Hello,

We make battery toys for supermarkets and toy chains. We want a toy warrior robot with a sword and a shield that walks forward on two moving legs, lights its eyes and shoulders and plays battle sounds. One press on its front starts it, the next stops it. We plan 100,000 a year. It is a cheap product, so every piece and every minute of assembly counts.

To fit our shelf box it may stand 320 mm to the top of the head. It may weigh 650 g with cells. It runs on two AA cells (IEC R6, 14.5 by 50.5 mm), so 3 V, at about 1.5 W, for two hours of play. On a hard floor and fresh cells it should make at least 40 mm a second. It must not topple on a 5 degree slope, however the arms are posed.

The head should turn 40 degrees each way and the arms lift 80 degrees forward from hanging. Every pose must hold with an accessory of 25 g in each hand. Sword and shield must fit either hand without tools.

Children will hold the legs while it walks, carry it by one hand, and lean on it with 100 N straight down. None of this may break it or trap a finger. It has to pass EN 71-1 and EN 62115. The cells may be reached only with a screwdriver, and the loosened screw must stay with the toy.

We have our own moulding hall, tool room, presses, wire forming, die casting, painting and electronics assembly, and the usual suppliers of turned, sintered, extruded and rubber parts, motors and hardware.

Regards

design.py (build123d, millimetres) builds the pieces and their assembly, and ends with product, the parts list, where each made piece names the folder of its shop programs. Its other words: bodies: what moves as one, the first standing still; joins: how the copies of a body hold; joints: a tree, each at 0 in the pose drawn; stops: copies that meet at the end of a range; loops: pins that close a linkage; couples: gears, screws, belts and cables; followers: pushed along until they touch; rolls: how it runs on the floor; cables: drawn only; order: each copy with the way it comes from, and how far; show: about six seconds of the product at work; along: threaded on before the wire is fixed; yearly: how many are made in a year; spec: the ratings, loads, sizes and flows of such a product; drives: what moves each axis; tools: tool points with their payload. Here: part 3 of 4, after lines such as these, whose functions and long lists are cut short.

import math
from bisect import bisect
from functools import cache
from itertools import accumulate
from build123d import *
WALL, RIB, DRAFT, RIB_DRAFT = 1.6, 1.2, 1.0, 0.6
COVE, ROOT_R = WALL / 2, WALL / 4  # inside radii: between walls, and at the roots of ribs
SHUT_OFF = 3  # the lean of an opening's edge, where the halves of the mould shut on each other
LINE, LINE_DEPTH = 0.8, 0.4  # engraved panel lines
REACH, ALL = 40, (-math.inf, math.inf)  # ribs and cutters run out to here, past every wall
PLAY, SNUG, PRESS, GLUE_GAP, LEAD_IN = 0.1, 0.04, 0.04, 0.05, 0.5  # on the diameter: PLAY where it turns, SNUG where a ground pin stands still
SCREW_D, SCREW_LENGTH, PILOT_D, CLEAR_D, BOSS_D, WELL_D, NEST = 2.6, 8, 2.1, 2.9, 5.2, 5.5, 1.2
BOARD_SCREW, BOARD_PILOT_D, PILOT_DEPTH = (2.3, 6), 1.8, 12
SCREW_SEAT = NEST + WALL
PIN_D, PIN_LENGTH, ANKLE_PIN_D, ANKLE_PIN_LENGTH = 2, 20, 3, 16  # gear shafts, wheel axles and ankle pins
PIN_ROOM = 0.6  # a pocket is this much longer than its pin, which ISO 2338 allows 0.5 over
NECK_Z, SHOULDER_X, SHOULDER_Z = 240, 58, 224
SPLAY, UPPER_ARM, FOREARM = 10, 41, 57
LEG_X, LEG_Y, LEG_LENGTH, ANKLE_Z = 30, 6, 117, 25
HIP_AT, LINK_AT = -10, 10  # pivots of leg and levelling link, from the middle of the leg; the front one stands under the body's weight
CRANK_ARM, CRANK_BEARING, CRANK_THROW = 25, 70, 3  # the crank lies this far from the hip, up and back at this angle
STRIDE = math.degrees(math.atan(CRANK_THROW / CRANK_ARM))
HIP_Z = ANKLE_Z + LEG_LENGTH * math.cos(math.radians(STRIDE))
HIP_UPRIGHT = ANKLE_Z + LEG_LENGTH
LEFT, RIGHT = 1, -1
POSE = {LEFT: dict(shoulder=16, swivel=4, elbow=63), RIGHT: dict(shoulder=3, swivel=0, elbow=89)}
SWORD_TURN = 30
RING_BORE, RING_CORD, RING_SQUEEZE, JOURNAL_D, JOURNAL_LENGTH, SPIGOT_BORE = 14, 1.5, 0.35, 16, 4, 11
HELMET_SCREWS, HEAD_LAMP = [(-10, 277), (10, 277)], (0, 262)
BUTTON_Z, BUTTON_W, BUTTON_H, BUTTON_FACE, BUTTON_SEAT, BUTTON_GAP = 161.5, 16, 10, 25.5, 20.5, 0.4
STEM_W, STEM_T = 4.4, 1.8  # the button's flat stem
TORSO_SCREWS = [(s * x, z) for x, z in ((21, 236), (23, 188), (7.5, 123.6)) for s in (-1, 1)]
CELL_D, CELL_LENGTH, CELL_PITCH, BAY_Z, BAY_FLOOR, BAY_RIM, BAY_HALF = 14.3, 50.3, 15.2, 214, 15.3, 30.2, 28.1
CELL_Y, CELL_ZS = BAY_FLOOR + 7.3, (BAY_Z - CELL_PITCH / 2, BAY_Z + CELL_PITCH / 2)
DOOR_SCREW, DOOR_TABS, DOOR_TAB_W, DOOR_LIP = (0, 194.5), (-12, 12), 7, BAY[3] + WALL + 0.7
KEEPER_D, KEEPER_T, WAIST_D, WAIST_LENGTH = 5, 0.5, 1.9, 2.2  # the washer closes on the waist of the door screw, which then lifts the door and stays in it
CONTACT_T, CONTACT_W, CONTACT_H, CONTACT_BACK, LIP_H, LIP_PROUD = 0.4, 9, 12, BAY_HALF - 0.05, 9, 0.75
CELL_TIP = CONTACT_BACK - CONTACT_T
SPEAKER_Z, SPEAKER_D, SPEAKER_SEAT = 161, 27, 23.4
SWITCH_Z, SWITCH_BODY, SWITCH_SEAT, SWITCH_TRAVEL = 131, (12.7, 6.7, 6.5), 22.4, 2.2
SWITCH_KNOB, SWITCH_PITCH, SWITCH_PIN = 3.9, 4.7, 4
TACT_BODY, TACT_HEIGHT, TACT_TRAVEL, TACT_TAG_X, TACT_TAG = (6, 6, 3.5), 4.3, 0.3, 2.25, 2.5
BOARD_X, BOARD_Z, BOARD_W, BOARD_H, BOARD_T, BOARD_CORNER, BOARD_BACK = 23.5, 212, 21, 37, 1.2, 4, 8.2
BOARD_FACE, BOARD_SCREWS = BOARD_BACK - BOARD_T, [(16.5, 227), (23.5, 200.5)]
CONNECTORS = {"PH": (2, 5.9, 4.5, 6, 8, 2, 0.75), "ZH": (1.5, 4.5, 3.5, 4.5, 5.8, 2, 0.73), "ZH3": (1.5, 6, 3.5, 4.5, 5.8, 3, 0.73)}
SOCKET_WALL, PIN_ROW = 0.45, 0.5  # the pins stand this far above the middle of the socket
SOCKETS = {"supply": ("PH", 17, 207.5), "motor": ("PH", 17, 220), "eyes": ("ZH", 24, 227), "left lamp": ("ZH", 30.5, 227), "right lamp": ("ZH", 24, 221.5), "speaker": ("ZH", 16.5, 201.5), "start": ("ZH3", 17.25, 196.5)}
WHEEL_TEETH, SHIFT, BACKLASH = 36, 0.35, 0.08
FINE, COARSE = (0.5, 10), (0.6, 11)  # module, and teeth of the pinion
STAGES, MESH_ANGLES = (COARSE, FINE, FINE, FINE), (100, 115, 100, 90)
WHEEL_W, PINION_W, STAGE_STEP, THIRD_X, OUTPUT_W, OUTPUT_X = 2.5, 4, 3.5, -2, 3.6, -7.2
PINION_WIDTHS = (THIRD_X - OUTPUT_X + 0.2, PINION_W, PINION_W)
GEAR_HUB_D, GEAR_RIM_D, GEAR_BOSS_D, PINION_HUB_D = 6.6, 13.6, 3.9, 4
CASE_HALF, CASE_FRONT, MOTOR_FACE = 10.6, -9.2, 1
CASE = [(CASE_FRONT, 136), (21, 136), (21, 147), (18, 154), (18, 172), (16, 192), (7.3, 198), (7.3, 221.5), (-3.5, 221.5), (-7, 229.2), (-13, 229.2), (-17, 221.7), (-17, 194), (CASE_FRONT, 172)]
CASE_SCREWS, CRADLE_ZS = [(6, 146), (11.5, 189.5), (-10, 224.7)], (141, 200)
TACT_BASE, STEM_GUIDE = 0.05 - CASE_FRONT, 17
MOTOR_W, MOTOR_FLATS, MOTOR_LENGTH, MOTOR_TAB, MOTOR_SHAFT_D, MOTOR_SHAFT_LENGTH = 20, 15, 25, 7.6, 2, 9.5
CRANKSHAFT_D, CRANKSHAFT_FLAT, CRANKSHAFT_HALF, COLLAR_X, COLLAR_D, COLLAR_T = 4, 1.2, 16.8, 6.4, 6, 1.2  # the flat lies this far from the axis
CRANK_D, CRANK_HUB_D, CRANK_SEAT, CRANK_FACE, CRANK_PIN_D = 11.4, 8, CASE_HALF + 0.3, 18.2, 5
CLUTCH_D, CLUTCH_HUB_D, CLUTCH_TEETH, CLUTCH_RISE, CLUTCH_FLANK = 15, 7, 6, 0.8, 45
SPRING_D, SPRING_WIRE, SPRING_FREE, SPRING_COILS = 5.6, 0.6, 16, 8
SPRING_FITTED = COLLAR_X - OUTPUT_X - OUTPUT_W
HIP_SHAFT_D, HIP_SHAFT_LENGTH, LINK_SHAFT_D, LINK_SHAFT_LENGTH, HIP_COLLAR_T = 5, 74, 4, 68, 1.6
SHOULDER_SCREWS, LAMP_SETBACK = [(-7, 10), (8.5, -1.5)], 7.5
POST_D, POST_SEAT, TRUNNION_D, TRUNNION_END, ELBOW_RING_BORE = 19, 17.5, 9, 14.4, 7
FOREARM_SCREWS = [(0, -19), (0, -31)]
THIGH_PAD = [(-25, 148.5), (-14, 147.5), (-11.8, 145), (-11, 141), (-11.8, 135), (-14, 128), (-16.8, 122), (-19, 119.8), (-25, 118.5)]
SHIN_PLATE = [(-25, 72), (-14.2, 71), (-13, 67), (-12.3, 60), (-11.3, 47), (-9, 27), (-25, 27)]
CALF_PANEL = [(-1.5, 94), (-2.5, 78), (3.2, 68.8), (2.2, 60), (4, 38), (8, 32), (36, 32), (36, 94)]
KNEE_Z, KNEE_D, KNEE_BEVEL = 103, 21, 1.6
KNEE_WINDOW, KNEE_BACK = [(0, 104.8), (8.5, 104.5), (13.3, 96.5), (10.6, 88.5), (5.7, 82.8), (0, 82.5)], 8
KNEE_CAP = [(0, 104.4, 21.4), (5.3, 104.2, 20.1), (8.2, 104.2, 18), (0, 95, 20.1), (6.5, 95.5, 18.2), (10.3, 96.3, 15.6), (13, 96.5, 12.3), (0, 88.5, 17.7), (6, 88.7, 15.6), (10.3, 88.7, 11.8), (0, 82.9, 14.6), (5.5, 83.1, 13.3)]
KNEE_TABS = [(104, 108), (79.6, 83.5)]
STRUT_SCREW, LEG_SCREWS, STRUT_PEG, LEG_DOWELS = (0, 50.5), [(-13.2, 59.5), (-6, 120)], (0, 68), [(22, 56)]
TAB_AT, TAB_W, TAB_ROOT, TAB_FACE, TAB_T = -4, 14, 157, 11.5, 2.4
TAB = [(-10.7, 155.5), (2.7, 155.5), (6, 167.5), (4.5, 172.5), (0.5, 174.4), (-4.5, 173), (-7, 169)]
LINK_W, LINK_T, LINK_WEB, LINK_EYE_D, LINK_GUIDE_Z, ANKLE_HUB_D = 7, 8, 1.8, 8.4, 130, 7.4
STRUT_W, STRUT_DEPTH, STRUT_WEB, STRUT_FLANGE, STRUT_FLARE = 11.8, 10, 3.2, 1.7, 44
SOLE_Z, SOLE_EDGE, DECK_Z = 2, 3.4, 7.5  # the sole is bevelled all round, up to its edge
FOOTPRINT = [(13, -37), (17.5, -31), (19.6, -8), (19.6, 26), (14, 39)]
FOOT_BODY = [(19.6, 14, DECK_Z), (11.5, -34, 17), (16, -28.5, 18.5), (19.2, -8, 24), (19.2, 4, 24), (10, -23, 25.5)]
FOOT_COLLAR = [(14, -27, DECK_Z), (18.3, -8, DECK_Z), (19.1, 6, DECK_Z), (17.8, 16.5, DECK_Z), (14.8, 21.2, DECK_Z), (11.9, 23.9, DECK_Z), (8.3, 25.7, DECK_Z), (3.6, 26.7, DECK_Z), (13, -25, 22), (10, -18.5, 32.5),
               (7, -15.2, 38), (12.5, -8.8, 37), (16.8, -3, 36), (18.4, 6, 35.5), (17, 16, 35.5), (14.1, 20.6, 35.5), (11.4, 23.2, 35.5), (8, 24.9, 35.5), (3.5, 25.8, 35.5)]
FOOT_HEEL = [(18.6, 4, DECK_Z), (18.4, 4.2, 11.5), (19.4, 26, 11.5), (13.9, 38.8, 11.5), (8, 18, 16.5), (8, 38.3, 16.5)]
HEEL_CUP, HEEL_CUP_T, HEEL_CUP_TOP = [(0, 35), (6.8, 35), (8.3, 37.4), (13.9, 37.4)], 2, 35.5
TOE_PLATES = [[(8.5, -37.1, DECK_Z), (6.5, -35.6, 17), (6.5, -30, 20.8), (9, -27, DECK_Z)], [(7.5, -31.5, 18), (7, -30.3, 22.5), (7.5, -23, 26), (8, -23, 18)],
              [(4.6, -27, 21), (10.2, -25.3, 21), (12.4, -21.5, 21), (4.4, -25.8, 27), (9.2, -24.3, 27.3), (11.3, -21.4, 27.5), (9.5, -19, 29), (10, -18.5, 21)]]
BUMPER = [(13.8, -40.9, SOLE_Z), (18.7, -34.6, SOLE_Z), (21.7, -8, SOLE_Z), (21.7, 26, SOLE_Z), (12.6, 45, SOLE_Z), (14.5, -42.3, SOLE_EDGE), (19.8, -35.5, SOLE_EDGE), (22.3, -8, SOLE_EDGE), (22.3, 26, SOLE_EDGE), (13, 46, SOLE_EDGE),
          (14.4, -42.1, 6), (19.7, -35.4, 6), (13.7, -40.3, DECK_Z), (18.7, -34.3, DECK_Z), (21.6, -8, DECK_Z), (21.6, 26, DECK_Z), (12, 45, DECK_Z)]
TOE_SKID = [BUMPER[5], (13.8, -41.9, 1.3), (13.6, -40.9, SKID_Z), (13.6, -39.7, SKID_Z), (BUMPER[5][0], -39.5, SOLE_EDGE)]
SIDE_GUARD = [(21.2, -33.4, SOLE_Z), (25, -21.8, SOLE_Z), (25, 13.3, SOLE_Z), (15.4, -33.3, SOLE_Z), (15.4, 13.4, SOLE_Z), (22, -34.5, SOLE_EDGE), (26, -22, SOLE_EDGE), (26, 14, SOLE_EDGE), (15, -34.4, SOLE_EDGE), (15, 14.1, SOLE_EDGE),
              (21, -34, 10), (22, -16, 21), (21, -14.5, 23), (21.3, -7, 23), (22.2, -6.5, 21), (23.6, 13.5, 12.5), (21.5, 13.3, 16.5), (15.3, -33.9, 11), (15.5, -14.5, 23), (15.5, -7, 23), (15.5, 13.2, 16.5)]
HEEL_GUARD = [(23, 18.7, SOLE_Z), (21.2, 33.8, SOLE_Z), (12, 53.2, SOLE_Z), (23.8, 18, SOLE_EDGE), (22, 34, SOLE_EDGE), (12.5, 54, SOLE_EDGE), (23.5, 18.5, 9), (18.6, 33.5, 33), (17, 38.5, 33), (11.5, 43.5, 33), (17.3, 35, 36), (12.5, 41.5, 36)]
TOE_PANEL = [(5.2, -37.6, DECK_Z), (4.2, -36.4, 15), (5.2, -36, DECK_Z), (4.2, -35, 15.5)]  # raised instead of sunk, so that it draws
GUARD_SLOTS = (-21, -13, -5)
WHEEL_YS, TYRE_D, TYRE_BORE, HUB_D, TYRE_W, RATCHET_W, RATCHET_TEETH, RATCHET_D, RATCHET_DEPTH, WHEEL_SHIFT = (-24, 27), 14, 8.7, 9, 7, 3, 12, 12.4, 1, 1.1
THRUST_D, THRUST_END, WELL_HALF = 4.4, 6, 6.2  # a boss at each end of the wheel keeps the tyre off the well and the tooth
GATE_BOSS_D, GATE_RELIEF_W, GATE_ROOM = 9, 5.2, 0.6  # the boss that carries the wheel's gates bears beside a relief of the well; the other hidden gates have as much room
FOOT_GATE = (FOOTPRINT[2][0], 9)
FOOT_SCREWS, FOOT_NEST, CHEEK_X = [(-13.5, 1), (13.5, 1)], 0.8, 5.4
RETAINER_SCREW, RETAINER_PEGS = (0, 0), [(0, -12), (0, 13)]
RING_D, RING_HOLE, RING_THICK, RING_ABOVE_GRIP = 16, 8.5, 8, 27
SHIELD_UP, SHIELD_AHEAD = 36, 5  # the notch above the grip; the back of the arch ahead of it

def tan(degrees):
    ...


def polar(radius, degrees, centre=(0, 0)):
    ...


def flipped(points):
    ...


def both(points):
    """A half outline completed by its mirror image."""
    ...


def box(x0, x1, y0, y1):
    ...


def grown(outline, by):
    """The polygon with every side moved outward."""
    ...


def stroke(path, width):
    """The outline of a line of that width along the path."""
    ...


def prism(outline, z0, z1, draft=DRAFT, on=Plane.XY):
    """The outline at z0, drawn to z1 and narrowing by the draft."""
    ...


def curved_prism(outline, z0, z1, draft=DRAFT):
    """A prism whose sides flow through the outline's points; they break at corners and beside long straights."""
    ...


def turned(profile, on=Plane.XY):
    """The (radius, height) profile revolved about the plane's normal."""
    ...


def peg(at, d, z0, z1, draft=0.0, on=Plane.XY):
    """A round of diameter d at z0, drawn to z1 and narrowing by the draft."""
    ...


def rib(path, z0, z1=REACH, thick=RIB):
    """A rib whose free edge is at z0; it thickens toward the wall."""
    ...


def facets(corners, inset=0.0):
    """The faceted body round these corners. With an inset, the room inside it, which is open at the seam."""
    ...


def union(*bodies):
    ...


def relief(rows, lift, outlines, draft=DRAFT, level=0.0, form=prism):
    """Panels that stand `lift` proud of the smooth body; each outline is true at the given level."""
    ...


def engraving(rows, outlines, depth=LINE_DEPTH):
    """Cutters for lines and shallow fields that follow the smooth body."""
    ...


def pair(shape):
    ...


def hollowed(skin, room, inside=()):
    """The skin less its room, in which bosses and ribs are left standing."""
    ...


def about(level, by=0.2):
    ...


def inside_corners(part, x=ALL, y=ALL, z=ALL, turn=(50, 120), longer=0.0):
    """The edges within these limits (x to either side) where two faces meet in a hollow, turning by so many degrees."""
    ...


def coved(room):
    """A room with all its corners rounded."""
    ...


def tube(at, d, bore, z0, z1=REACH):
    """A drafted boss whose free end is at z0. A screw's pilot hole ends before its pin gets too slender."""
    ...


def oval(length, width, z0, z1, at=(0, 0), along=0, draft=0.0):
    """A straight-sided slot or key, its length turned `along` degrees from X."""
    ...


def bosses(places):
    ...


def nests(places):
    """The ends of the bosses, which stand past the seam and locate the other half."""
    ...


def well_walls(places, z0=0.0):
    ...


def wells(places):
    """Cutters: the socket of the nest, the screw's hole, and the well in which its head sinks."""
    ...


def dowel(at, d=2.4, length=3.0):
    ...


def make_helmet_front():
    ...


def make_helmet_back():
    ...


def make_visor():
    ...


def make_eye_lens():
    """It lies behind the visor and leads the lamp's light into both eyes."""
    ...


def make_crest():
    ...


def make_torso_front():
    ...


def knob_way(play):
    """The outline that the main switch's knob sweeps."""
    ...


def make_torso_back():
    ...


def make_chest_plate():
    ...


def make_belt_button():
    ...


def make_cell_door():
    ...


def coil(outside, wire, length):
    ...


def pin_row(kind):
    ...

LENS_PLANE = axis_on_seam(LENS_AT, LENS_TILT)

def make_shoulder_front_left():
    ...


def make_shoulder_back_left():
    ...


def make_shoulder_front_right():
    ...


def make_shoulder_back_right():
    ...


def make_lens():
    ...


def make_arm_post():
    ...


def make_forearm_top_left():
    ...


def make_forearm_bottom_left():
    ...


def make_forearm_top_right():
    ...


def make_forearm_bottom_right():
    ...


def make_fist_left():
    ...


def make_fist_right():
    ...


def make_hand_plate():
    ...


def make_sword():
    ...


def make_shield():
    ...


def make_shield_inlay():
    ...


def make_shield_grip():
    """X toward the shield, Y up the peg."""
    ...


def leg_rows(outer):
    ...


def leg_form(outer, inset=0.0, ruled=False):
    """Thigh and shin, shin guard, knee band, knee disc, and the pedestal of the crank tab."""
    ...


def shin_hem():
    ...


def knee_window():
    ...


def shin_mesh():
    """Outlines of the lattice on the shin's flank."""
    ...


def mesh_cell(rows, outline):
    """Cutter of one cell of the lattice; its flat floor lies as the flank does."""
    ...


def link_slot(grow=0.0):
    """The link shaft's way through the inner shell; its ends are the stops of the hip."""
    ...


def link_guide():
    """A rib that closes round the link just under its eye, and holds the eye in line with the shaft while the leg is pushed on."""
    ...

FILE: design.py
def leg_half(outer):
    rows, hip, bar = leg_rows(outer), (HIP_AT, HIP_UPRIGHT), STRUT_WEB / 2 + 0.05
    face = 21 if outer else 19.5
    with BuildPart() as skin:
        add(leg_form(outer))
        add(relief(rows, 0.8, [THIGH_PAD, SHIN_PLATE], level=12, form=curved_prism) + relief(rows, 0.6, [CALF_PANEL], level=15))
    keepers = [prism(box(-14, -KNEE_BACK + 1.6, z0, z1), 0, REACH, -RIB_DRAFT) for z0, z1 in ((KNEE_TABS[0][1] - 2.2, KNEE_TABS[0][1] + 1.2 + GATE_ROOM), (KNEE_TABS[1][0] - 1.2, KNEE_TABS[1][0] + 1.8))]
    slots = [prism(box(-KNEE_BACK - 1.55, -KNEE_BACK + 0.15, z0 - 0.15, z1 + 0.15 + room), -1, 3.6) for (z0, z1), room in zip(KNEE_TABS, (GATE_ROOM, 0))]  # the knee cap's gate is on its upper tab
    inside = keepers + [peg(hip, HIP_SHAFT_D + 3.6, 0, REACH, -RIB_DRAFT), link_guide()]
    if outer:
        inside += bosses(LEG_SCREWS) + [rib([hip, (HIP_AT + 13, HIP_UPRIGHT)], 3), rib([hip, (HIP_AT + 3, HIP_UPRIGHT - 13)], 3), tube(STRUT_SCREW, BOSS_D + 2, PILOT_D, bar), peg(STRUT_PEG, 4.2, bar, REACH, -RIB_DRAFT), *(peg(at, 3.6, 0, REACH, -RIB_DRAFT) for at in LEG_DOWELS)]
    else:
        inside += well_walls(LEG_SCREWS) + well_walls([STRUT_SCREW], bar) + [link_slot(WALL), tube(STRUT_PEG, 4.8, 2.5, bar), *(tube(at, 4.8, 2.5, 0) for at in LEG_DOWELS)]
    knee_ring = turned([(5.2, face + 1), (5.5, face - 0.5), (6.4, face - 0.5), (6.7, face + 1)], Plane.XY * Pos(0, KNEE_Z))
    lines = engraving(rows, [stroke([(3.6, 65), (13.4, 65), (16, 71), (21, 73)], LINE)] + [stroke([(23, z), (28, z + 1)], 1.4) for z in (44, 50, 56)], -0.15)
    with BuildPart() as half:
        add(hollowed(skin.part, leg_form(outer, WALL), inside))
        add([*(mesh_cell(rows, cell) for cell in shin_mesh()), knee_ring, *lines, shin_hem(), knee_window(), *slots], mode=Mode.SUBTRACT)
        bore, depth, crank = (HIP_SHAFT_D + PLAY) / 2, HIP_SHAFT_LENGTH / 2 - LEG_X + 0.6, polar(CRANK_ARM, CRANK_BEARING, hip)
        if outer:
            add(turned([(0, -1), (bore + 0.8, -1), (bore + 0.06, 0.8), (bore, depth), (bore - 0.2, depth + 3), (0, depth + 3)], Plane.XY * Pos(*hip)), mode=Mode.SUBTRACT)
            add([*nests(LEG_SCREWS), tube(STRUT_SCREW, BOSS_D - 0.3, PILOT_D, -NEST, bar + 0.5), Pos(0, 0, bar) * dowel(STRUT_PEG, length=5), *map(dowel, LEG_DOWELS)])
        else:
            slot, width = 2 * CRANK_THROW + CRANK_PIN_D + 1, CRANK_PIN_D + 2 * PLAY
            add(prism(TAB, TAB_FACE - TAB_T, TAB_FACE, 0))
            hip_bore = turned([(0, -1), (bore + 0.2, -1), (bore, 9.5), (bore, 12.7), (bore + 1.2, 14.5), (0, 14.5)], Plane.XY * Pos(*hip))
            crank_slot = [oval(slot, width, 5, 20, crank, CRANK_BEARING), oval(slot - 0.2, width - 0.2, TAB_FACE - LEAD_IN, TAB_FACE + 1, crank, CRANK_BEARING, -45)]
            add([*wells([*LEG_SCREWS, STRUT_SCREW]), hip_bore, link_slot(), *crank_slot], mode=Mode.SUBTRACT)
    return half.part


@cache
def make_leg_outer_left():
    return leg_half(True)


@cache
def make_leg_inner_right():
    return leg_half(False)


def make_leg_outer_right():
    return make_leg_outer_left().mirror(Plane.XY)


def make_leg_inner_left():
    return make_leg_inner_right().mirror(Plane.XY)


def knee_cap_form(inset=0.0):
    rim = [(x - 0.12 * (x > 0), y + 0.12 * (1 if y < 95 else -1), 0) for x, y in KNEE_WINDOW]
    return Pos(0, 0, KNEE_BACK) * facets(both(rim + [(x, y, z - KNEE_BACK) for x, y, z in KNEE_CAP]), inset)


@cache
def make_knee_cap():
    with BuildPart() as cap:
        add([knee_cap_form(), *(prism(box(-3.4, 3.4, z0, z1), KNEE_BACK, KNEE_BACK + 1.4, 0) for z0, z1 in KNEE_TABS)])
        add(knee_cap_form(1.4), mode=Mode.SUBTRACT)
    return cap.part


def running_bore(at, d, half):
    """Cutter of a bore that is moulded from both sides, with a lead-in at each end."""
    r = (d + PLAY) / 2
    side = [(r + 0.04, half - LEAD_IN), (r + 0.04 + 2 * LEAD_IN, half + LEAD_IN), (0, half + LEAD_IN)]
    return turned([(u, -z) for u, z in reversed(side)] + [(r, 0)] + side, Plane.XY * Pos(*at))


def ankle_bar(shank, x, holes):
    """The shank with a hub for the ankle pin."""
    with BuildPart() as bar:
        add([*shank, *(peg((x, ANKLE_Z), ANKLE_HUB_D, 0, s * (CHEEK_X - 0.2), 2) for s in (-1, 1))])
        add([running_bore((x, ANKLE_Z), ANKLE_PIN_D, CHEEK_X - 0.2), *holes], mode=Mode.SUBTRACT)
    return bar.part


@cache
def make_ankle_strut():
    """An H section that reaches forward to the ankle: its flanges carry a side blow on the foot up to the screw and the peg."""
    half, top, foot = STRUT_W / 2, STRUT_PEG[1] + 4, ANKLE_HUB_D / 2 - 0.5
    outline = [(HIP_AT - foot, ANKLE_Z), (HIP_AT + foot, ANKLE_Z), (half, STRUT_FLARE), (half, top), (-half, top), (-half - 1.2, STRUT_FLARE + 4)]
    inner = grown(outline, -STRUT_FLANGE)
    channel = [(HIP_AT - 0.3, ANKLE_Z + 4.8), (HIP_AT + 3.8, ANKLE_Z + 4.2), inner[2], (inner[3][0], top + 1), (inner[4][0], top + 1), inner[5]]
    halves = [prism(outline, 0, s * STRUT_DEPTH / 2) - prism(channel, s * STRUT_WEB / 2, s * STRUT_DEPTH, -RIB_DRAFT) for s in (-1, 1)]
    return ankle_bar(halves, HIP_AT, [peg(STRUT_SCREW, BOSS_D - 0.15, -3, 3), peg(STRUT_PEG, 2.5, -3, 3)])


@cache
def make_level_link():
    """An H section that buckles only above 250 N, which is 5 N m on the foot."""
    outline, eye = box(-LINK_W / 2, LINK_W / 2, ANKLE_Z, HIP_UPRIGHT), (0, HIP_UPRIGHT)
    channel = box(LINK_WEB - LINK_W / 2, LINK_W / 2 - LINK_WEB, ANKLE_Z + 4.2, HIP_UPRIGHT - 4.6)
    halves = [prism(outline, 0, s * (LINK_T / 2 - 0.05)) - prism(channel, s * LINK_WEB / 2, s * LINK_T, -RIB_DRAFT) for s in (-1, 1)]
    return ankle_bar([*halves, *(peg(eye, LINK_EYE_D, 0, s * LINK_T / 2, DRAFT) for s in (-1, 1))], 0, [running_bore(eye, LINK_SHAFT_D, LINK_T / 2)])


def foot_form(inset=0.0, radius=0.0):
    """Instep, collar and heel; the radius rounds the edges of the last two."""
    lift = lambda corners, by: Pos(0, 0, DECK_Z) * facets(both([(x, y, z - DECK_Z) for x, y, z in corners]), by)
    rear = [lift(corners, inset + radius) for corners in (FOOT_COLLAR, [(*p, DECK_Z) for p in FOOTPRINT[3:]] + FOOT_HEEL)]
    return union(lift([(*p, DECK_Z) for p in FOOTPRINT[:3]] + FOOT_BODY, inset), *(body.offset_3d([], radius, kind=Kind.ARC) if radius else body for body in rear))


def ankle_slot():
    half = STRUT_DEPTH / 2 + 0.3
    return prism(box(-half, half, HIP_AT - 4.5, LINK_AT + 10), ANKLE_Z, 45, 0)


@cache
def make_foot_upper():
    keepers = pair(prism(box(CHEEK_X, CHEEK_X + 1.8, HIP_AT - 3.5, LINK_AT + 3.5), ANKLE_Z + ANKLE_PIN_D / 2, REACH + 5, -RIB_DRAFT))
    x, y = FOOT_SCREWS[1]
    webs = pair(rib([(x, y - 0.3), (REACH, y - 0.3)], 22, thick=4))  # they close the slit between each boss and the collar
    cup = prism(stroke(flipped(HEEL_CUP[1:]) + HEEL_CUP, HEEL_CUP_T), DECK_Z + 2.5, HEEL_CUP_TOP, RIB_DRAFT)
    with BuildPart() as skin:
        add([foot_form(), cup, *(facets(both(p)) for p in (*TOE_PLATES, TOE_PANEL))])
    with BuildPart() as upper:
        add(hollowed(skin.part, foot_form(WALL, COVE), keepers + webs + [tube(at, BOSS_D, PILOT_D, DECK_Z) for at in FOOT_SCREWS]))
        add(ankle_slot(), mode=Mode.SUBTRACT)
        add([tube(at, BOSS_D - 0.3, PILOT_D, DECK_Z - FOOT_NEST, DECK_Z + 0.5) for at in FOOT_SCREWS])
        corners = lambda **limits: inside_corners(upper.part, **limits)
        fillet(corners(x=(6, 9), y=(35, 37), z=(16, HEEL_CUP_TOP + 0.5), turn=(50, 65), longer=15) + corners(x=(0, 7.5), y=(34, 36), z=about(16.5), longer=10), COVE)  # the bends of the heel's cup, and its root
    return upper.part


def wheel_wells(top=12.0, grow=0.0):
    """One wall of each is relieved where the wheel's gates run."""
    x, deep, half = WELL_HALF, WELL_HALF + GATE_ROOM, (GATE_RELIEF_W + WHEEL_SHIFT) / 2
    long = 7.8 + WHEEL_SHIFT / 2
    outline = [(-x, -long), (x, -long), (x, -half), (deep, -half), (deep, half), (x, half), (x, long), (-x, long)]
    return [Pos(0, y - WHEEL_SHIFT / 2) * prism(grown(outline, grow), 0, top, 0) for y in WHEEL_YS]


def axle_slots(grow=0.0):
    """Each axle slides in its slot: forward into the locking tooth, back to roll free."""
    r, half = PIN_D / 2 + 0.05, (PIN_LENGTH + PIN_ROOM) / 2 + PLAY
    return [prism(grown(box(-half, half, y - WHEEL_SHIFT - r, y + r), grow), 3, TYRE_D / 2 + r + grow, 0) for y in WHEEL_YS]


def sole_rooms(grow=0.0):
    """The hollows under the deck and in the heel."""
    under = prism(grown(both([(12.8, -39.3), (17.3, -33.4), (20.5, -10), (20.5, 26), (15, 38.5)]), grow), 0, DECK_Z - WALL + grow, 2)
    heel = facets(both([(16 + grow, 41 - grow, 0), (11 + grow, 52 + grow, 0), (12.3 + grow, 41.3 - grow, 29), (10.2 + grow, 43 + grow, 29)]))
    return [under, heel]


def retainer_pilot(grow=0.0):
    return peg(RETAINER_SCREW, PILOT_D + 2 * grow, 0, DECK_Z + 5.5 + grow)


def gate_pocket():
    """It rises from under the deck into the side guard, and takes what is left of the upper's gate."""
    x, y = FOOT_GATE
    return prism(box(x - 1.4, x + GATE_ROOM + 0.8, y - 2.8, y + 2.8), 0, DECK_Z + 2, SHUT_OFF)


def ankle_seat(y):
    """Cutter of the slot that an ankle pin is pressed down into; the keepers of the upper then clamp it."""
    width, half = ANKLE_PIN_D - PRESS, (ANKLE_PIN_LENGTH + PIN_ROOM) / 2
    mouth = [(y - width / 2 + 0.1, ANKLE_Z + 0.3), (y + width / 2 - 0.1, ANKLE_Z + 0.3), (y + width / 2 + 1, ANKLE_Z + 2.3), (y - width / 2 - 1, ANKLE_Z + 2.3)]
    return Plane.YZ * union(oval(6, width, -half, half, (y, ANKLE_Z + 3 - ANKLE_PIN_D / 2), 90), prism(mouth, -half, half, 0))


@cache
def make_foot_base():
    axle_z, r, top = TYRE_D / 2, PIN_D / 2 + 0.05, ANKLE_Z + ANKLE_PIN_D / 2 - 0.3
    tooth_x, tip = (TYRE_W / 2 - RATCHET_W / 2 + 0.7, WELL_HALF + 0.2), RATCHET_D / 2 + 0.2
    with BuildPart() as base:
        add([facets(both(BUMPER)), facets(both(TOE_SKID)), *pair(facets(SIDE_GUARD)), facets(both(HEEL_GUARD))])
        add([prism(grown(both(FOOTPRINT), 0.15), DECK_Z, 45, -RIB_DRAFT), prism(box(-30, 30, 21, 33.6), 23.5, 45, -DRAFT), *map(coved, sole_rooms())], mode=Mode.SUBTRACT)
        add([s for y in GUARD_SLOTS for s in pair(prism(box(24.1, 30, y - 1.1, y + 1.1), SOLE_EDGE + 0.8, 25, -2))], mode=Mode.SUBTRACT)
        add([s for y in WHEEL_YS for s in pair(prism(box(5, 11.8, y - WHEEL_SHIFT - 2.5, y + 2.5), DECK_Z - 0.5, axle_z + r + 1.5, 2))])
        add(pair(prism(box(CHEEK_X - 0.2, CHEEK_X + 2.2, HIP_AT - 4.2, LINK_AT + 4.2), DECK_Z - 0.5, top, RIB_DRAFT)))
        add([s for y in (HIP_AT, LINK_AT) for s in pair(prism(box(CHEEK_X + 0.5, ANKLE_PIN_LENGTH / 2 + 1.6, y - 3.3, y + 3.3), DECK_Z - 0.5, top, RIB_DRAFT))])
        add([peg(RETAINER_SCREW, BOSS_D + 0.2, DECK_Z - 0.5, DECK_Z + 7, RIB_DRAFT), rib([(-CHEEK_X - 0.5, 0), (CHEEK_X + 0.5, 0)], DECK_Z + 6.5, DECK_Z - 0.5)])
        add([Pos(0, 0, DECK_Z - WALL) * dowel(at, length=2.2) for at in RETAINER_PEGS])
        add([*wheel_wells(), retainer_pilot(), *(peg(at, d, z, 12) for at in FOOT_SCREWS for d, z in ((CLEAR_D, 0), (BOSS_D - 0.1, DECK_Z - FOOT_NEST)))], mode=Mode.SUBTRACT)
        add([*axle_slots(), ankle_seat(HIP_AT), ankle_seat(LINK_AT), gate_pocket()], mode=Mode.SUBTRACT)
        add([prism([(y - 10.7, axle_z), (y - tip, axle_z), (y - tip - 0.15, axle_z + 0.35), (y - 8.6, axle_z + 1.6), (y - 10.5, axle_z + 1.6)], *tooth_x, 0, Plane.YZ) for y in WHEEL_YS])  # the teeth that lock the wheels
    return base.part


@cache
def make_wheel_retainer():
    top = DECK_Z - WALL
    with BuildPart() as retainer:
        with BuildSketch(Plane.XY.offset(top)):
            Polygon(*both([(10, WHEEL_YS[0] - 12), (17, -20), (17, 24), (11, WHEEL_YS[1] + 9.6)]), align=None)
            fillet(vertices(), 2)
            with Locations([(0, y - WHEEL_SHIFT / 2) for y in WHEEL_YS]):
                RectangleRounded(2 * WELL_HALF, 14.4 + WHEEL_SHIFT, 0.6, mode=Mode.SUBTRACT)
                Rectangle(WELL_HALF + GATE_ROOM, GATE_RELIEF_W + WHEEL_SHIFT, align=(Align.MIN, Align.CENTER), mode=Mode.SUBTRACT)
            with Locations([*FOOT_SCREWS, RETAINER_SCREW]):
                Circle(CLEAR_D / 2, mode=Mode.SUBTRACT)
            with Locations(RETAINER_PEGS):
                Circle(1.25, mode=Mode.SUBTRACT)
        extrude(amount=-WALL)
    return retainer.part


@cache
def make_wheel():
    step, half = 360 / RATCHET_TEETH, (TYRE_W + RATCHET_W) / 2
    teeth = [p for k in range(RATCHET_TEETH) for p in (polar(RATCHET_D / 2 - RATCHET_DEPTH, k * step + 4), polar(RATCHET_D / 2, k * step + 4), polar(RATCHET_D / 2, k * step + 8), polar(RATCHET_D / 2 - RATCHET_DEPTH, k * step + 20))]
    with BuildPart() as wheel:
        with BuildSketch(Plane.XY.offset(half)):
            Polygon(*teeth, align=None)
        extrude(amount=-RATCHET_W)
        add([turned([(0, -half), (HUB_D / 2 - 0.4, -half), (HUB_D / 2, 0.5 - half), (HUB_D / 2, half - 1), (0, half - 1)]), peg((0, 0), THRUST_D, -THRUST_END, 0), peg((0, 0), GATE_BOSS_D, half - 0.5, THRUST_END)])
        add(turned([(0, -7), (1.22, -7), (1.08, -2), (1.08, 2), (1.22, 7), (0, 7)]), mode=Mode.SUBTRACT)
    return wheel.part


@cache
def make_tyre():
    half = (TYRE_W + RATCHET_W) / 2
    with BuildPart() as tyre:
        with BuildSketch(Plane.XY.offset(-half)):
            Circle(TYRE_D / 2)
            Circle(TYRE_BORE / 2, mode=Mode.SUBTRACT)
        extrude(amount=TYRE_W)
        fillet(tyre.edges().filter_by(GeomType.CIRCLE).group_by(SortBy.RADIUS)[-1], 0.6)
    return tyre.part


# ---------------------------------------------------------------- gearbox
HIP_AXES = [(LEG_Y + at, HIP_Z) for at in (HIP_AT, LINK_AT)]
CRANK_AT = polar(CRANK_ARM, CRANK_BEARING, HIP_AXES[0])
CENTRES = [module * (teeth + WHEEL_TEETH) / 2 for module, teeth in STAGES]
GEAR_AXES = list(accumulate(zip(CENTRES, MESH_ANGLES), lambda at, step: polar(*step, at), initial=CRANK_AT))  # crank, three compound gears, motor
MOTOR_AT, STAGE_XS = GEAR_AXES[-1], [OUTPUT_X] + [THIRD_X + k * STAGE_STEP for k in range(3)]
PINION_X = STAGE_XS[3] - 0.7
PINION_DEPTH = MOTOR_FACE + MOTOR_SHAFT_LENGTH - PINION_X


@cache
def gear(module, teeth, shift, z0, z1):
    """An involute spur gear of 20 degrees with rounded roots, and a tooth on +X. A pinion's tips are shortened, to keep their land."""
    pitch, angle = module * teeth / 2, math.radians(20)
    base, tip, root = pitch * math.cos(angle), pitch + module * (1 - 0.05 * (shift > 0) + shift), pitch - module * (1.25 - shift)
    involute = lambda a: math.tan(a) - a
    half = lambda r: math.degrees((module * (math.pi / 2 + 2 * shift * math.tan(angle)) - BACKLASH / 2) / (2 * pitch) + involute(angle) - involute(math.acos(min(base / r, 1))))
    rising, falling = ([polar(r, s * half(r)) for r in (root, (root + tip) / 2, tip)] for s in (-1, 1))
    gap = lambda s: polar(root * math.cos(math.radians(180 / teeth - half(root))), s * 180 / teeth)  # the middle of the flat between two teeth
    with BuildLine() as tooth:
        ThreePointArc(*rising)
        Line(rising[2], falling[2])
        ThreePointArc(*falling)
        for s, flank in ((-1, rising), (1, falling)):
            Line(flank[0], gap(s))
        fillet(vertices().sort_by_distance((0, 0))[2:4], 0.3 * module)
    with BuildPart() as body:
        with BuildSketch(Plane.XY.offset(z0)):
            make_face([edge.rotate(Axis.Z, 360 * k / teeth) for k in range(teeth) for edge in tooth.edges()])
        extrude(amount=z1 - z0)
    return body.part


@cache
def make_motor_pinion():
    """It is pressed on until the motor's shaft meets the floor of its hub."""
    r = (MOTOR_SHAFT_D - PRESS / 2) / 2
    with BuildPart() as pinion:
        add([gear(*FINE, SHIFT, 0, PINION_W), peg((0, 0), PINION_HUB_D, PINION_W, PINION_DEPTH + 1, DRAFT)])
        add(turned([(0, -1), (1.4, -1), (r, 0.4), (r, PINION_DEPTH), (0, PINION_DEPTH)]), mode=Mode.SUBTRACT)
    return pinion.part


def web_recess(face, hub_d):
    return turned([(hub_d / 2 - 0.1, face + 0.5), (hub_d / 2 + 0.2, face - 1), (GEAR_RIM_D / 2 - 0.3, face - 1), (GEAR_RIM_D / 2, face + 0.5)])


def compound(stage, width):
    with BuildPart() as wheel:
        add([gear(FINE[0], WHEEL_TEETH, -SHIFT, 0, WHEEL_W), gear(*stage, SHIFT, -width, 0)])
        add([peg((0, 0), PIN_D + PLAY, -6, 5), peg((0, 0), PIN_D + 1.4, -width - 0.4, 0.4 - width, 45), web_recess(WHEEL_W, GEAR_HUB_D)], mode=Mode.SUBTRACT)
    return wheel.part


@cache
def make_compound_gear():
    return compound(FINE, PINION_W)


@cache
def make_third_gear():
    return compound(COARSE, PINION_WIDTHS[0])


def clutch_teeth(grow=0.0):
    """Ridges with sloping flanks: they ride out of their grooves when the legs are held."""
    foot = 0.5 + grow + (CLUTCH_RISE + 0.2) / tan(CLUTCH_FLANK)
    ridge = prism([(-foot, -0.2), (foot, -0.2), (0.5 + grow, CLUTCH_RISE + grow), (-0.5 - grow, CLUTCH_RISE + grow)], 4.6 - 3 * grow, CLUTCH_D / 2 - 0.4 + 3 * grow, 0, Plane.YZ)
    return [Rot(Z=360 * k / CLUTCH_TEETH) * ridge for k in range(CLUTCH_TEETH)]


@cache
def make_output_gear():
    with BuildPart() as wheel:
        add(gear(COARSE[0], WHEEL_TEETH, -SHIFT, 0, OUTPUT_W))
        add([peg((0, 0), CRANKSHAFT_D + PLAY, -5, 5), web_recess(OUTPUT_W, GEAR_HUB_D + 2), *clutch_teeth(0.04)], mode=Mode.SUBTRACT)
    return wheel.part


def keyed_bore(mouth, end):
    """Cutter of the bore that is pressed on the crankshaft: its flat lies toward +Y, and its mouth has a lead-in."""
    r, flat, way = (CRANKSHAFT_D - PRESS) / 2, CRANKSHAFT_FLAT - PRESS / 2, math.copysign(1, end - mouth)
    out, lead = mouth - way * LEAD_IN, mouth + way * LEAD_IN
    with BuildPart() as bore:
        add(turned([(0, out), (r + LEAD_IN, out), (r, lead), (r, end), (0, end)]))
        add(prism([(flat + LEAD_IN, out), (flat, lead), (flat, end), (5, end), (5, out)], -5, 5, 0, Plane.YZ), mode=Mode.SUBTRACT)
    return bore.part


@cache
def make_clutch_plate():
    """It stops where the shaft's flat ends; its hub is the journal in the right wall, and the stop of the right crank."""
    end = -CRANK_SEAT - OUTPUT_X
    with BuildPart() as clutch:
        add([peg((0, 0), CLUTCH_D, -WALL, 0), turned([(0, end), (CLUTCH_HUB_D / 2 - 0.3, end), (CLUTCH_HUB_D / 2, end + 0.3), (CLUTCH_HUB_D / 2, -1), (0, -1)]), *clutch_teeth()])
        add(keyed_bore(0, end - 1), mode=Mode.SUBTRACT)
    return clutch.part


def make_clutch_spring():
    return coil(SPRING_D, SPRING_WIRE, SPRING_FITTED)


def shaft_profile(d, half, collar_d, start, end):
    r = d / 2
    return [(0, -half), (r - LEAD_IN, -half), (r, 2 * LEAD_IN - half), (r, start), (collar_d / 2, start), (collar_d / 2, end), (r, end), (r, half - 2 * LEAD_IN), (r - LEAD_IN, half), (0, half)]


CRANKSHAFT = shaft_profile(CRANKSHAFT_D, CRANKSHAFT_HALF, COLLAR_D, COLLAR_X, COLLAR_X + COLLAR_T)
CRANKSHAFT_FLATS = [(-CRANKSHAFT_HALF, OUTPUT_X), (CRANK_SEAT, CRANKSHAFT_HALF)]
HIP_SHAFT, LINK_SHAFT = (shaft_profile(d, length / 2, d + 2, -HIP_COLLAR_T / 2, HIP_COLLAR_T / 2) for d, length in ((HIP_SHAFT_D, HIP_SHAFT_LENGTH), (LINK_SHAFT_D, LINK_SHAFT_LENGTH)))


def crankshaft_flat(span):
    return prism(box(-CRANKSHAFT_D, CRANKSHAFT_D, CRANKSHAFT_FLAT, CRANKSHAFT_D), *span, 0)


def make_crankshaft():
    """Both flats lie on one side, so that the two like cranks go on only with their pins opposed."""
    with BuildPart() as shaft:
        add(turned(CRANKSHAFT))
        add([crankshaft_flat(span) for span in CRANKSHAFT_FLATS], mode=Mode.SUBTRACT)
    return shaft.part


def make_hip_shaft():
    """Its collar is shut in between the halves of the gearbox, as is that of the link shaft."""
    with BuildPart() as shaft:
        add(turned(HIP_SHAFT))
    return shaft.part


def make_link_shaft():
    with BuildPart() as shaft:
        add(turned(LINK_SHAFT))
    return shaft.part


@cache
def make_crank():
    """Its pin stands square to the flat of its bore."""
    with BuildPart() as crank:
        add([peg((0, 0), CRANK_HUB_D, CRANK_SEAT, CRANK_FACE - 1, -2), peg((0, 0), CRANK_D, CRANK_FACE - WALL, CRANK_FACE)])
        add(Pos(0, 0, CRANK_FACE) * Rot(X=180) * dowel((CRANK_THROW, 0), CRANK_PIN_D, TAB_T + 0.3))
        add(keyed_bore(CRANK_SEAT, CRANKSHAFT_HALF + 0.15), mode=Mode.SUBTRACT)
    return crank.part


def motor_outline(grow):
    y, z = MOTOR_AT
    return grown(box(y - MOTOR_W / 2, y + MOTOR_W / 2, z - MOTOR_FLATS / 2, z + MOTOR_FLATS / 2), grow)


def motor_fingers(reach, z0, z1, draft):
    """Four of them take the front of the can by its round sides, and so set the pinion's mesh."""
    y, z = MOTOR_AT
    return [prism(box(y + s * 8.6, y + s * reach, z + t * 3, z + t * 6.4), z0, z1, draft) for s in (-1, 1) for t in (-1, 1)]


def case_form(side, inset=0.0):
    """A tray; the right one carries the pocket of the motor."""
    tray = prism(grown(CASE, -inset), -1.0 * (inset > 0), CASE_HALF - inset)
    pocket = prism(motor_outline(WALL + 0.3 - inset), 5, MOTOR_LENGTH - MOTOR_FACE + WALL + 0.05 - inset, RIB_DRAFT)
    if inset == WALL:
        tray, pocket = coved(tray), pocket.fillet(COVE, pocket.edges().group_by(Axis.Z)[1])  # the end of the motor fills the pocket's floor
    return tray if side == LEFT else union(tray, pocket)


def switch_pocket(grow=0.0, draft=0.0):
    """Cutters: the rooms of the start switch, its tags and its plunger, and the guide of the button's stem."""
    half, face, z = TACT_BODY[0] / 2 + 0.05, TACT_BASE + TACT_BODY[2] + 0.05, BUTTON_Z
    rooms = [(box(-face, CASE_FRONT, z - half, z + half), half), (box(CASE_FRONT - 1.3, CASE_FRONT, z, z + 6), half), (box(-face - 1, -face + 0.5, z - 2, z + 2), 2),
             (box(-STEM_GUIDE - 1, -face, z - STEM_T / 2 - 0.2, z + STEM_T / 2 + 0.2), STEM_W / 2 + 0.2)]
    return [prism(grown(outline, grow), -1, depth + grow, draft) for outline, depth in rooms]


def case_bore(at, d, start, end=CASE_HALF + 1):
    """Cutter of a shaft's bore, with a lead-in where the shaft comes from inside; it is true at the wall."""
    r = d / 2 + max(CASE_HALF - WALL - start - LEAD_IN, 0) * tan(RIB_DRAFT)
    true = [(d / 2, CASE_HALF - WALL)] * (r > d / 2)
    return turned([(0, start - 0.1), (r + 0.3, start - 0.1), (r, start + LEAD_IN), *true, (d / 2, end), (0, end)], Plane.XY * Pos(*at))


def crush_ribs(at, d):
    """Three of them in a wide bore hold a headed shaft without play, whatever the two sizes scatter."""
    r = (d - PRESS / 2) / 2
    section = [(r + 0.4, CASE_HALF - 5), (r, CASE_HALF - 2), (r, CASE_HALF), (r + 0.4, CASE_HALF)]
    return [Pos(*at) * Rot(Z=turn) * prism(section, -0.4, 0.4, 0, Plane.XZ) for turn in (90, 210, 330)]

def case_half(side):
    (y, z), idlers, shafts = MOTOR_AT, GEAR_AXES[1:4], list(zip(HIP_AXES, (HIP_SHAFT_D, LINK_SHAFT_D)))
    ends = [side * (x + (WHEEL_W if side == LEFT else -width)) + 0.2 for x, width in zip(STAGE_XS[1:], PINION_WIDTHS)]  # each boss stops 0.2 short of its gear
    pin_end, collar, thrust = (PIN_LENGTH + PIN_ROOM) / 2, HIP_COLLAR_T / 2 + 0.05, COLLAR_X + COLLAR_T + 0.2
    screw_bosses = bosses(CASE_SCREWS[:1]) + [tube(at, BOSS_D + 2, PILOT_D, 0) for at in CASE_SCREWS[1:]]  # the two in corners grow into the wall
    inside = [peg(at, GEAR_BOSS_D, max(end, 0), REACH, -RIB_DRAFT) for at, end in zip(idlers, ends)]
    inside += [peg(at, d + 3, collar, REACH, -RIB_DRAFT) for at, d in shafts] + (screw_bosses if side == RIGHT else well_walls(CASE_SCREWS))
    if side == LEFT:
        inside += [rib([(y + s * 5.5, z - 1.5), (y + s * 5.5, z + 10)], MOTOR_FACE + 0.05) for s in (-1, 1)]  # they hold the motor in its pocket
        inside += motor_fingers(MOTOR_W / 2 + 1.5, 0, REACH, -RIB_DRAFT) + [peg(CRANK_AT, COLLAR_D + 1.6, thrust, REACH, -DRAFT)]
    holder = prism(box(-STEM_GUIDE, CASE_FRONT + 1, BUTTON_Z - 4.4, BUTTON_Z + 4.4), 0, 4.4)
    journal = case_bore(CRANK_AT, CRANKSHAFT_D + PLAY, thrust) if side == LEFT else case_bore(CRANK_AT, CLUTCH_HUB_D + PLAY, CASE_HALF - WALL)
    with BuildPart() as case:
        add(hollowed(union(case_form(side), holder, *(peg(at, 4.6, 9.5, pin_end + 1.1, 3) for at in idlers)), case_form(side, WALL), inside))
        if side == RIGHT:
            add([peg(at, GEAR_BOSS_D - 0.02, end, 0.5, -RIB_DRAFT) for at, end in zip(idlers, ends) if end < 0] + nests(CASE_SCREWS))
        add([turned([(0, end - 1), (PIN_D / 2 + 0.12, end - 1), ((PIN_D + SNUG) / 2, max(end + 0.3, 7)), ((PIN_D + SNUG) / 2, pin_end), (0, pin_end)], Plane.XY * Pos(*at)) for at, end in zip(idlers, ends)], mode=Mode.SUBTRACT)
        add(tube(CRANK_AT, CRANK_D + 2 * GATE_ROOM + 2, CRANK_D + 2 * GATE_ROOM, CRANK_FACE - 0.4, CASE_HALF - 0.5))  # it keeps the leads off the crank
        add([journal, *(case_bore(at, d + 2 * PLAY, collar) for at, d in shafts), *switch_pocket()], mode=Mode.SUBTRACT)
        add([crush for at, d in shafts for crush in crush_ribs(at, d)])
        if side == LEFT:
            add(motor_fingers(MOTOR_W / 2 + 0.35, 0, -2, RIB_DRAFT))
            can = turned([(0, -3), (MOTOR_W / 2 + 0.25, -3), (MOTOR_W / 2 + 0.05, -1), (MOTOR_W / 2 + 0.05, MOTOR_FACE + 0.05), (0, MOTOR_FACE + 0.05)], Plane.XY * Pos(*MOTOR_AT))
            add([*wells(CASE_SCREWS), can & prism(motor_outline(0.3), -4, 4, 0), peg(MOTOR_AT, PINION_HUB_D + 1.2, 8, 15)], mode=Mode.SUBTRACT)
        else:
            add([peg(MOTOR_AT, 10.2, 20, 30), *(prism(box(y + s * MOTOR_TAB - 1.2, y + s * MOTOR_TAB + 1.2, z - 2, z + 2), 20, 30, 0) for s in (-1, 1))], mode=Mode.SUBTRACT)
        corners = lambda **limits: inside_corners(case.part, **limits)
        rings = corners(z=(CASE_HALF - WALL - 0.1, CASE_HALF + 0.1), longer=10).filter_by(lambda edge: edge.is_closed)
        fillet(rings + corners(y=(z - 2, z + 10), z=about(CASE_HALF - WALL, 0.1), longer=8), ROOT_R)  # round the bosses and the crank's guard, and along the motor's ribs
        fillet(corners(x=about(-CASE_FRONT), z=about(4.4)) + corners(y=about(z - MOTOR_FLATS / 2 - WALL, 0.5), z=about(CASE_HALF)), COVE)  # the roots of the switch's holder and the motor's pocket
    return case.part


@cache
def make_gearbox_left():
    return case_half(LEFT)


@cache
def make_gearbox_right():
    return case_half(RIGHT).mirror(Plane.XY)


# ---------------------------------------------------------------- bought parts
def make_screw(d=SCREW_D, length=SCREW_LENGTH):
    with BuildPart() as screw:
        add(turned([(0, -length), (0.25, -length), (d / 2, 0.8 * d - length), (d / 2, 0), (0.95 * d, 0), (0.95 * d, 0.48 * d), (0.63 * d, 0.83 * d), (0, 0.83 * d)]))
        with BuildSketch(Plane.XY.offset(0.83 * d)):
            Rectangle(d, 0.6)
            Rectangle(0.6, d)
        extrude(amount=-1.2, mode=Mode.SUBTRACT)
    return screw.part


def make_door_screw():
    with BuildPart() as screw:
        add(make_screw())
        add(turned([(WAIST_D / 2, 0), (SCREW_D, 0), (SCREW_D, -WAIST_LENGTH), (WAIST_D / 2, -WAIST_LENGTH)]), mode=Mode.SUBTRACT)
    return screw.part


def make_screw_keeper():
    with BuildPart() as washer:
        with BuildSketch():
            Circle(KEEPER_D / 2)
            Circle((WAIST_D + PLAY) / 2, mode=Mode.SUBTRACT)
        extrude(amount=KEEPER_T)
    return washer.part


def make_pin(d=PIN_D, length=PIN_LENGTH):
    with BuildPart() as pin:
        Cylinder(d / 2, length, align=(Align.CENTER, Align.CENTER, Align.MIN))
        chamfer(pin.edges().filter_by(GeomType.CIRCLE), d / 10)
    return pin.part


def plug_nose(kind):
    """What goes into the socket: a block whose rib finds the slot in one wall, so that it fits one way only."""
    pitch, width, depth, height, *_ = CONNECTORS[kind]
    with BuildPart() as nose:
        with BuildSketch(Plane.XY.offset(1)):
            Rectangle(width - 2 * SOCKET_WALL, depth - 2 * SOCKET_WALL)
            Polygon(*box(-pitch / 2, pitch / 2, 0, depth / 2), align=None)
        extrude(amount=height - 1)
    return nose.part


def socket_posts(kind):
    return [peg(at, 0.5, -3.2, CONNECTORS[kind][3] - 1) for at in pin_row(kind)]


def make_socket(kind):
    with BuildPart() as socket:
        Box(*CONNECTORS[kind][1:4], align=(Align.CENTER, Align.CENTER, Align.MIN))
        add(plug_nose(kind), mode=Mode.SUBTRACT)
        add(socket_posts(kind))
    return socket.part


def make_plug(kind):
    _, width, depth, height, mated, *_ = CONNECTORS[kind]
    with BuildPart() as plug:
        add(plug_nose(kind))
        with Locations((0, 0, height)):
            Box(width, depth, mated - height, align=(Align.CENTER, Align.CENTER, Align.MIN))
        add(socket_posts(kind), mode=Mode.SUBTRACT)
    return plug.part


def make_o_ring(bore):
    with BuildPart() as ring:
        Torus((bore + RING_CORD) / 2, RING_CORD / 2)
    return ring.part


def make_motor():
    with BuildPart() as motor:
        with BuildSketch():
            Circle(MOTOR_W / 2)
            Rectangle(MOTOR_W, MOTOR_FLATS, mode=Mode.INTERSECT)
        extrude(amount=-MOTOR_LENGTH)
        add([peg((0, 0), 6, 0, 1.6), peg((0, 0), 10, -MOTOR_LENGTH - 2, -MOTOR_LENGTH)])
        add([prism(box(s * MOTOR_TAB - 0.2, s * MOTOR_TAB + 0.2, -1, 1), -MOTOR_LENGTH - 3.5, -MOTOR_LENGTH, 0) for s in (-1, 1)])
        add([peg((0, 0), MOTOR_SHAFT_D + 0.05, -MOTOR_LENGTH, 2)], mode=Mode.SUBTRACT)
    return motor.part


def make_motor_shaft():
    with BuildPart() as shaft:
        add(peg((0, 0), MOTOR_SHAFT_D, 0.1 - MOTOR_LENGTH, MOTOR_SHAFT_LENGTH))
    return shaft.part


def make_cell():
    r = CELL_D / 2
    with BuildPart() as cell:
        add(turned([(0, 0), (r - 0.4, 0), (r, 0.5), (r, 48.6), (r - 0.4, 49.1), (2.55, 49.1), (2.55, CELL_LENGTH), (0, CELL_LENGTH)]))
    return cell.part


def make_lamp():
    with BuildPart() as lamp:
        Cylinder(1.5, 5.16, align=(Align.CENTER, Align.CENTER, Align.MIN))
        fillet(lamp.edges().sort_by(Axis.Z)[-1], 1.4)
        add([peg((0, 0), 3.8, 0, 1), *pair(prism(box(1, 1.5, -0.25, 0.25), -4, 0, 0))])
    return lamp.part


def make_speaker():
    r = SPEAKER_D / 2
    with BuildPart() as speaker:
        add(turned([(0, 1.2), (r - 1.5, 0.3), (r - 1.5, 0), (r, 0), (r, 2.2), (8, 3.2), (7, 3.2), (7, 5), (0, 5)]))
        add(pair(prism(box(2, 4.5, 9, 11.5), 2, 3.4, 0)))
    return speaker.part


def make_main_switch():
    w, h, depth = SWITCH_BODY
    with BuildPart() as switch:
        Box(w, h, depth, align=(Align.CENTER, Align.CENTER, Align.MAX))
        add([prism(box(x - 0.3, x + 0.3, -0.6, 0.6), -depth - SWITCH_PIN, -depth, 0) for x in (-SWITCH_PITCH, 0, SWITCH_PITCH)])
        add(prism([(x, y + math.copysign(0.05, y)) for x, y in knob_way(0)], -2, 1, 0), mode=Mode.SUBTRACT)
    return switch.part


def make_switch_knob():
    with BuildPart() as knob:
        with BuildSketch(Plane.XY.offset(-1.95)):
            Rectangle(SWITCH_KNOB, SWITCH_KNOB)
        extrude(amount=6.95)
    return knob.part


def make_start_switch():
    with BuildPart() as switch:
        Box(*TACT_BODY, align=(Align.CENTER, Align.CENTER, Align.MIN))
        add(peg((0, 0), 3.6, 2 - TACT_TRAVEL, 5), mode=Mode.SUBTRACT)
        add(pair(prism(box(TACT_TAG_X - 0.35, TACT_TAG_X + 0.35, 0, TACT_BODY[1] / 2 + TACT_TAG), 0.5, 0.8, 0)))
    return switch.part


def make_switch_plunger():
    with BuildPart() as plunger:
        add(peg((0, 0), 3.5, 2, TACT_HEIGHT))
    return plunger.part


# ---------------------------------------------------------------- places
FRONT, SIDE, OVER = Plane.XZ.location, Plane.YZ.location, Rot(X=180)
SIDES = {LEFT: "left", RIGHT: "right"}
SHOULDER = {s: Pos(s * SHOULDER_X, 0, SHOULDER_Z) * Rot(X=POSE[s]["shoulder"]) for s in SIDES}
POST = {s: SHOULDER[s] * Rot(Y=-s * SPLAY) * Rot(Z=s * POSE[s]["swivel"]) * Pos(0, 0, -UPPER_ARM) for s in SIDES}
ELBOW = {s: POST[s] * Rot(X=-POSE[s]["elbow"]) * FRONT for s in SIDES}
FIST = {s: ELBOW[s] * Plane((0, -FOREARM, 0), x_dir=(0, 0, -1), z_dir=(1, 0, 0)).location for s in SIDES}
GRIP = {s: ELBOW[s] * Plane((0, -FOREARM, 0), x_dir=(0, -1, 0), z_dir=(-1, 0, 0)).location for s in SIDES}
SHIELD_PLACE = GRIP[RIGHT] * Pos(SHIELD_AHEAD, SHIELD_UP) * Rot(Y=90)
LEG_PLACE, LINK_PLACE = ({s: Pos(s * LEG_X, y, HIP_Z) * Rot(X=s * STRIDE) * Pos(0, -pivot, -HIP_UPRIGHT) for s in SIDES} for (y, _), pivot in zip(HIP_AXES, (HIP_AT, 0)))
FOOT = {s: Pos(s * LEG_X, LEG_Y + s * LEG_LENGTH * math.sin(math.radians(STRIDE)), 0) for s in SIDES}
WHEELS = [FOOT[s] * Pos(0, y, TYRE_D / 2) * SIDE for s in SIDES for y in WHEEL_YS]
BOARD_PLACE = FRONT * Pos(BOARD_X, BOARD_Z, -BOARD_BACK)
SOCKET_PLACES = {kind: [FRONT * Pos(x, z, -BOARD_FACE) for k, x, z in SOCKETS.values() if k == kind] for kind in CONNECTORS}
CRANK_PHASE = CRANK_BEARING + 90
CRANK_PLACE = SIDE * Pos(*CRANK_AT) * Rot(Z=CRANK_PHASE)
TACT_PLACE = FRONT * Pos(0, BUTTON_Z, TACT_BASE)
SWITCH_PLACE = FRONT * Pos(0, SWITCH_Z, -SWITCH_SEAT) * Rot(Y=180)
HEAD_LAMP_PLACE = FRONT * Pos(*HEAD_LAMP, -1.2)
MINUS_ENDS = [Pos(s * CELL_TIP, CELL_Y, z) * Rot(Y=-90 * s) for s, z in zip((RIGHT, LEFT), CELL_ZS)]
MOTOR_PLACE = SIDE * Pos(*MOTOR_AT, MOTOR_FACE)


def in_shoulder(s, plane):
    """The place of a plane of the left shoulder, in the shoulder on this side."""
    flip = lambda v: (s * v.X, v.Y, v.Z)
    return SHOULDER[s] * FRONT * Plane(flip(plane.origin), x_dir=flip(plane.x_dir), z_dir=flip(plane.z_dir)).location


def screwed(place, spots, side=-1, seat=SCREW_SEAT):
    """Screws whose heads lie on that side of the seam."""
    return [place * Pos(*at, side * seat) * (OVER if side < 0 else Pos()) for at in spots]


def contact_place(side, z):
    return Plane((side * CONTACT_BACK, BAY_FLOOR, z), x_dir=(0, 1, 0), z_dir=(-side, 0, 0)).location


def tooth_phases():
    """How far each compound gear, and the motor's pinion, is turned so that its teeth enter the wheel before it."""
    phases = [CRANK_PHASE]
    for (_, teeth), angle in zip(STAGES, MESH_ANGLES):
        phases.append(angle + 180 + 180 / teeth - (phases[-1] - angle) * WHEEL_TEETH / teeth)
    return phases


SCREWS = {
    "gearbox": screwed(SIDE, CASE_SCREWS, 1),
    "torso": screwed(FRONT, TORSO_SCREWS),
    "head": screwed(FRONT, HELMET_SCREWS),
    **{f"{n} shoulder": screwed(SHOULDER[s] * FRONT, [(s * x, y) for x, y in SHOULDER_SCREWS]) for s, n in SIDES.items()},
    **{f"{n} forearm": screwed(ELBOW[s], FOREARM_SCREWS) for s, n in SIDES.items()},
    **{f"{n} leg": screwed(LEG_PLACE[s] * SIDE, [*LEG_SCREWS, STRUT_SCREW], -s) for s, n in SIDES.items()},
    **{f"{n} foot": screwed(FOOT[s], FOOT_SCREWS, seat=2 * WALL - DECK_Z) for s, n in SIDES.items()},
    **{f"{n} retainer": screwed(FOOT[s], [RETAINER_SCREW], seat=2 * WALL - DECK_Z) for s, n in SIDES.items()},
}
RING_SEAT = Pos(0, 0, JOURNAL_LENGTH / 2)
PIN_MIDDLE = Pos(0, 0, -PIN_LENGTH / 2)

if __name__ == "__main__":
    screw, board_screw, pin, ankle_pin, lamp, cell = make_screw(), make_screw(*BOARD_SCREW), make_pin(), make_pin(ANKLE_PIN_D, ANKLE_PIN_LENGTH), make_lamp(), make_cell()
    ring, elbow_ring, phases = make_o_ring(RING_BORE), make_o_ring(ELBOW_RING_BORE), tooth_phases()
    power_socket, power_plug, signal_socket, signal_plug = make_socket("PH"), make_plug("PH"), make_socket("ZH"), make_plug("ZH")
    assembly = Compound(children=[
        FRONT * make_torso_back(),  # Torso back-1
        FRONT * make_torso_front(),  # Torso front-1
        FRONT * make_chest_plate(),  # Chest plate-1
        FRONT * make_belt_button(),  # Belt button-1
        FRONT * make_cell_door(),  # Cell door-1
        FRONT * Pos(*DOOR_SCREW, -BAY_RIM - KEEPER_T) * make_screw_keeper(),  # Screw keeper-1
        FRONT * Pos(*DOOR_SCREW, -BAY_RIM - WALL) * OVER * make_door_screw(),  # Door screw-1
        FRONT * make_helmet_front(),  # Helmet front-1
        FRONT * make_helmet_back(),  # Helmet back-1
        FRONT * make_visor(),  # Visor-1
        FRONT * make_eye_lens(),  # Eye lens-1
        Location() * make_crest(),  # Crest-1
        SHOULDER[LEFT] * FRONT * make_shoulder_front_left(),  # Shoulder front left-1
        SHOULDER[LEFT] * FRONT * make_shoulder_back_left(),  # Shoulder back left-1
        SHOULDER[RIGHT] * FRONT * make_shoulder_front_right(),  # Shoulder front right-1
        SHOULDER[RIGHT] * FRONT * make_shoulder_back_right(),  # Shoulder back right-1
        *[in_shoulder(s, LENS_PLANE) * make_lens() for s in SIDES],  # Lens
        *[POST[s] * Rot(Z=90 - 90 * s) * SIDE * make_arm_post() for s in SIDES],  # Arm post
        ELBOW[LEFT] * make_forearm_top_left(),  # Forearm top left-1
        ELBOW[LEFT] * make_forearm_bottom_left(),  # Forearm bottom left-1
        ELBOW[RIGHT] * make_forearm_top_right(),  # Forearm top right-1
        ELBOW[RIGHT] * make_forearm_bottom_right(),  # Forearm bottom right-1
        FIST[LEFT] * make_fist_left(),  # Fist left-1
        FIST[RIGHT] * make_fist_right(),  # Fist right-1
        *[FIST[s] * Rot(Y=90 - 90 * s) * make_hand_plate() for s in SIDES],  # Hand plate
        GRIP[LEFT] * Rot(Y=-SWORD_TURN) * Pos(0, RING_ABOVE_GRIP) * make_sword(),  # Sword-1
        SHIELD_PLACE * make_shield(),  # Shield-1
        SHIELD_PLACE * make_shield_inlay(),  # Shield inlay-1
        GRIP[RIGHT] * make_shield_grip(),  # Shield grip-1
        LEG_PLACE[LEFT] * SIDE * make_leg_outer_left(),  # Leg outer left-1
        LEG_PLACE[LEFT] * SIDE * make_leg_inner_left(),  # Leg inner left-1
        LEG_PLACE[RIGHT] * SIDE * make_leg_outer_right(),  # Leg outer right-1
        LEG_PLACE[RIGHT] * SIDE * make_leg_inner_right(),  # Leg inner right-1
        *[LEG_PLACE[s] * FRONT * make_knee_cap() for s in SIDES],  # Knee cap
        *[LEG_PLACE[s] * SIDE * make_ankle_strut() for s in SIDES],  # Ankle strut
        *[LINK_PLACE[s] * SIDE * make_level_link() for s in SIDES],  # Level link
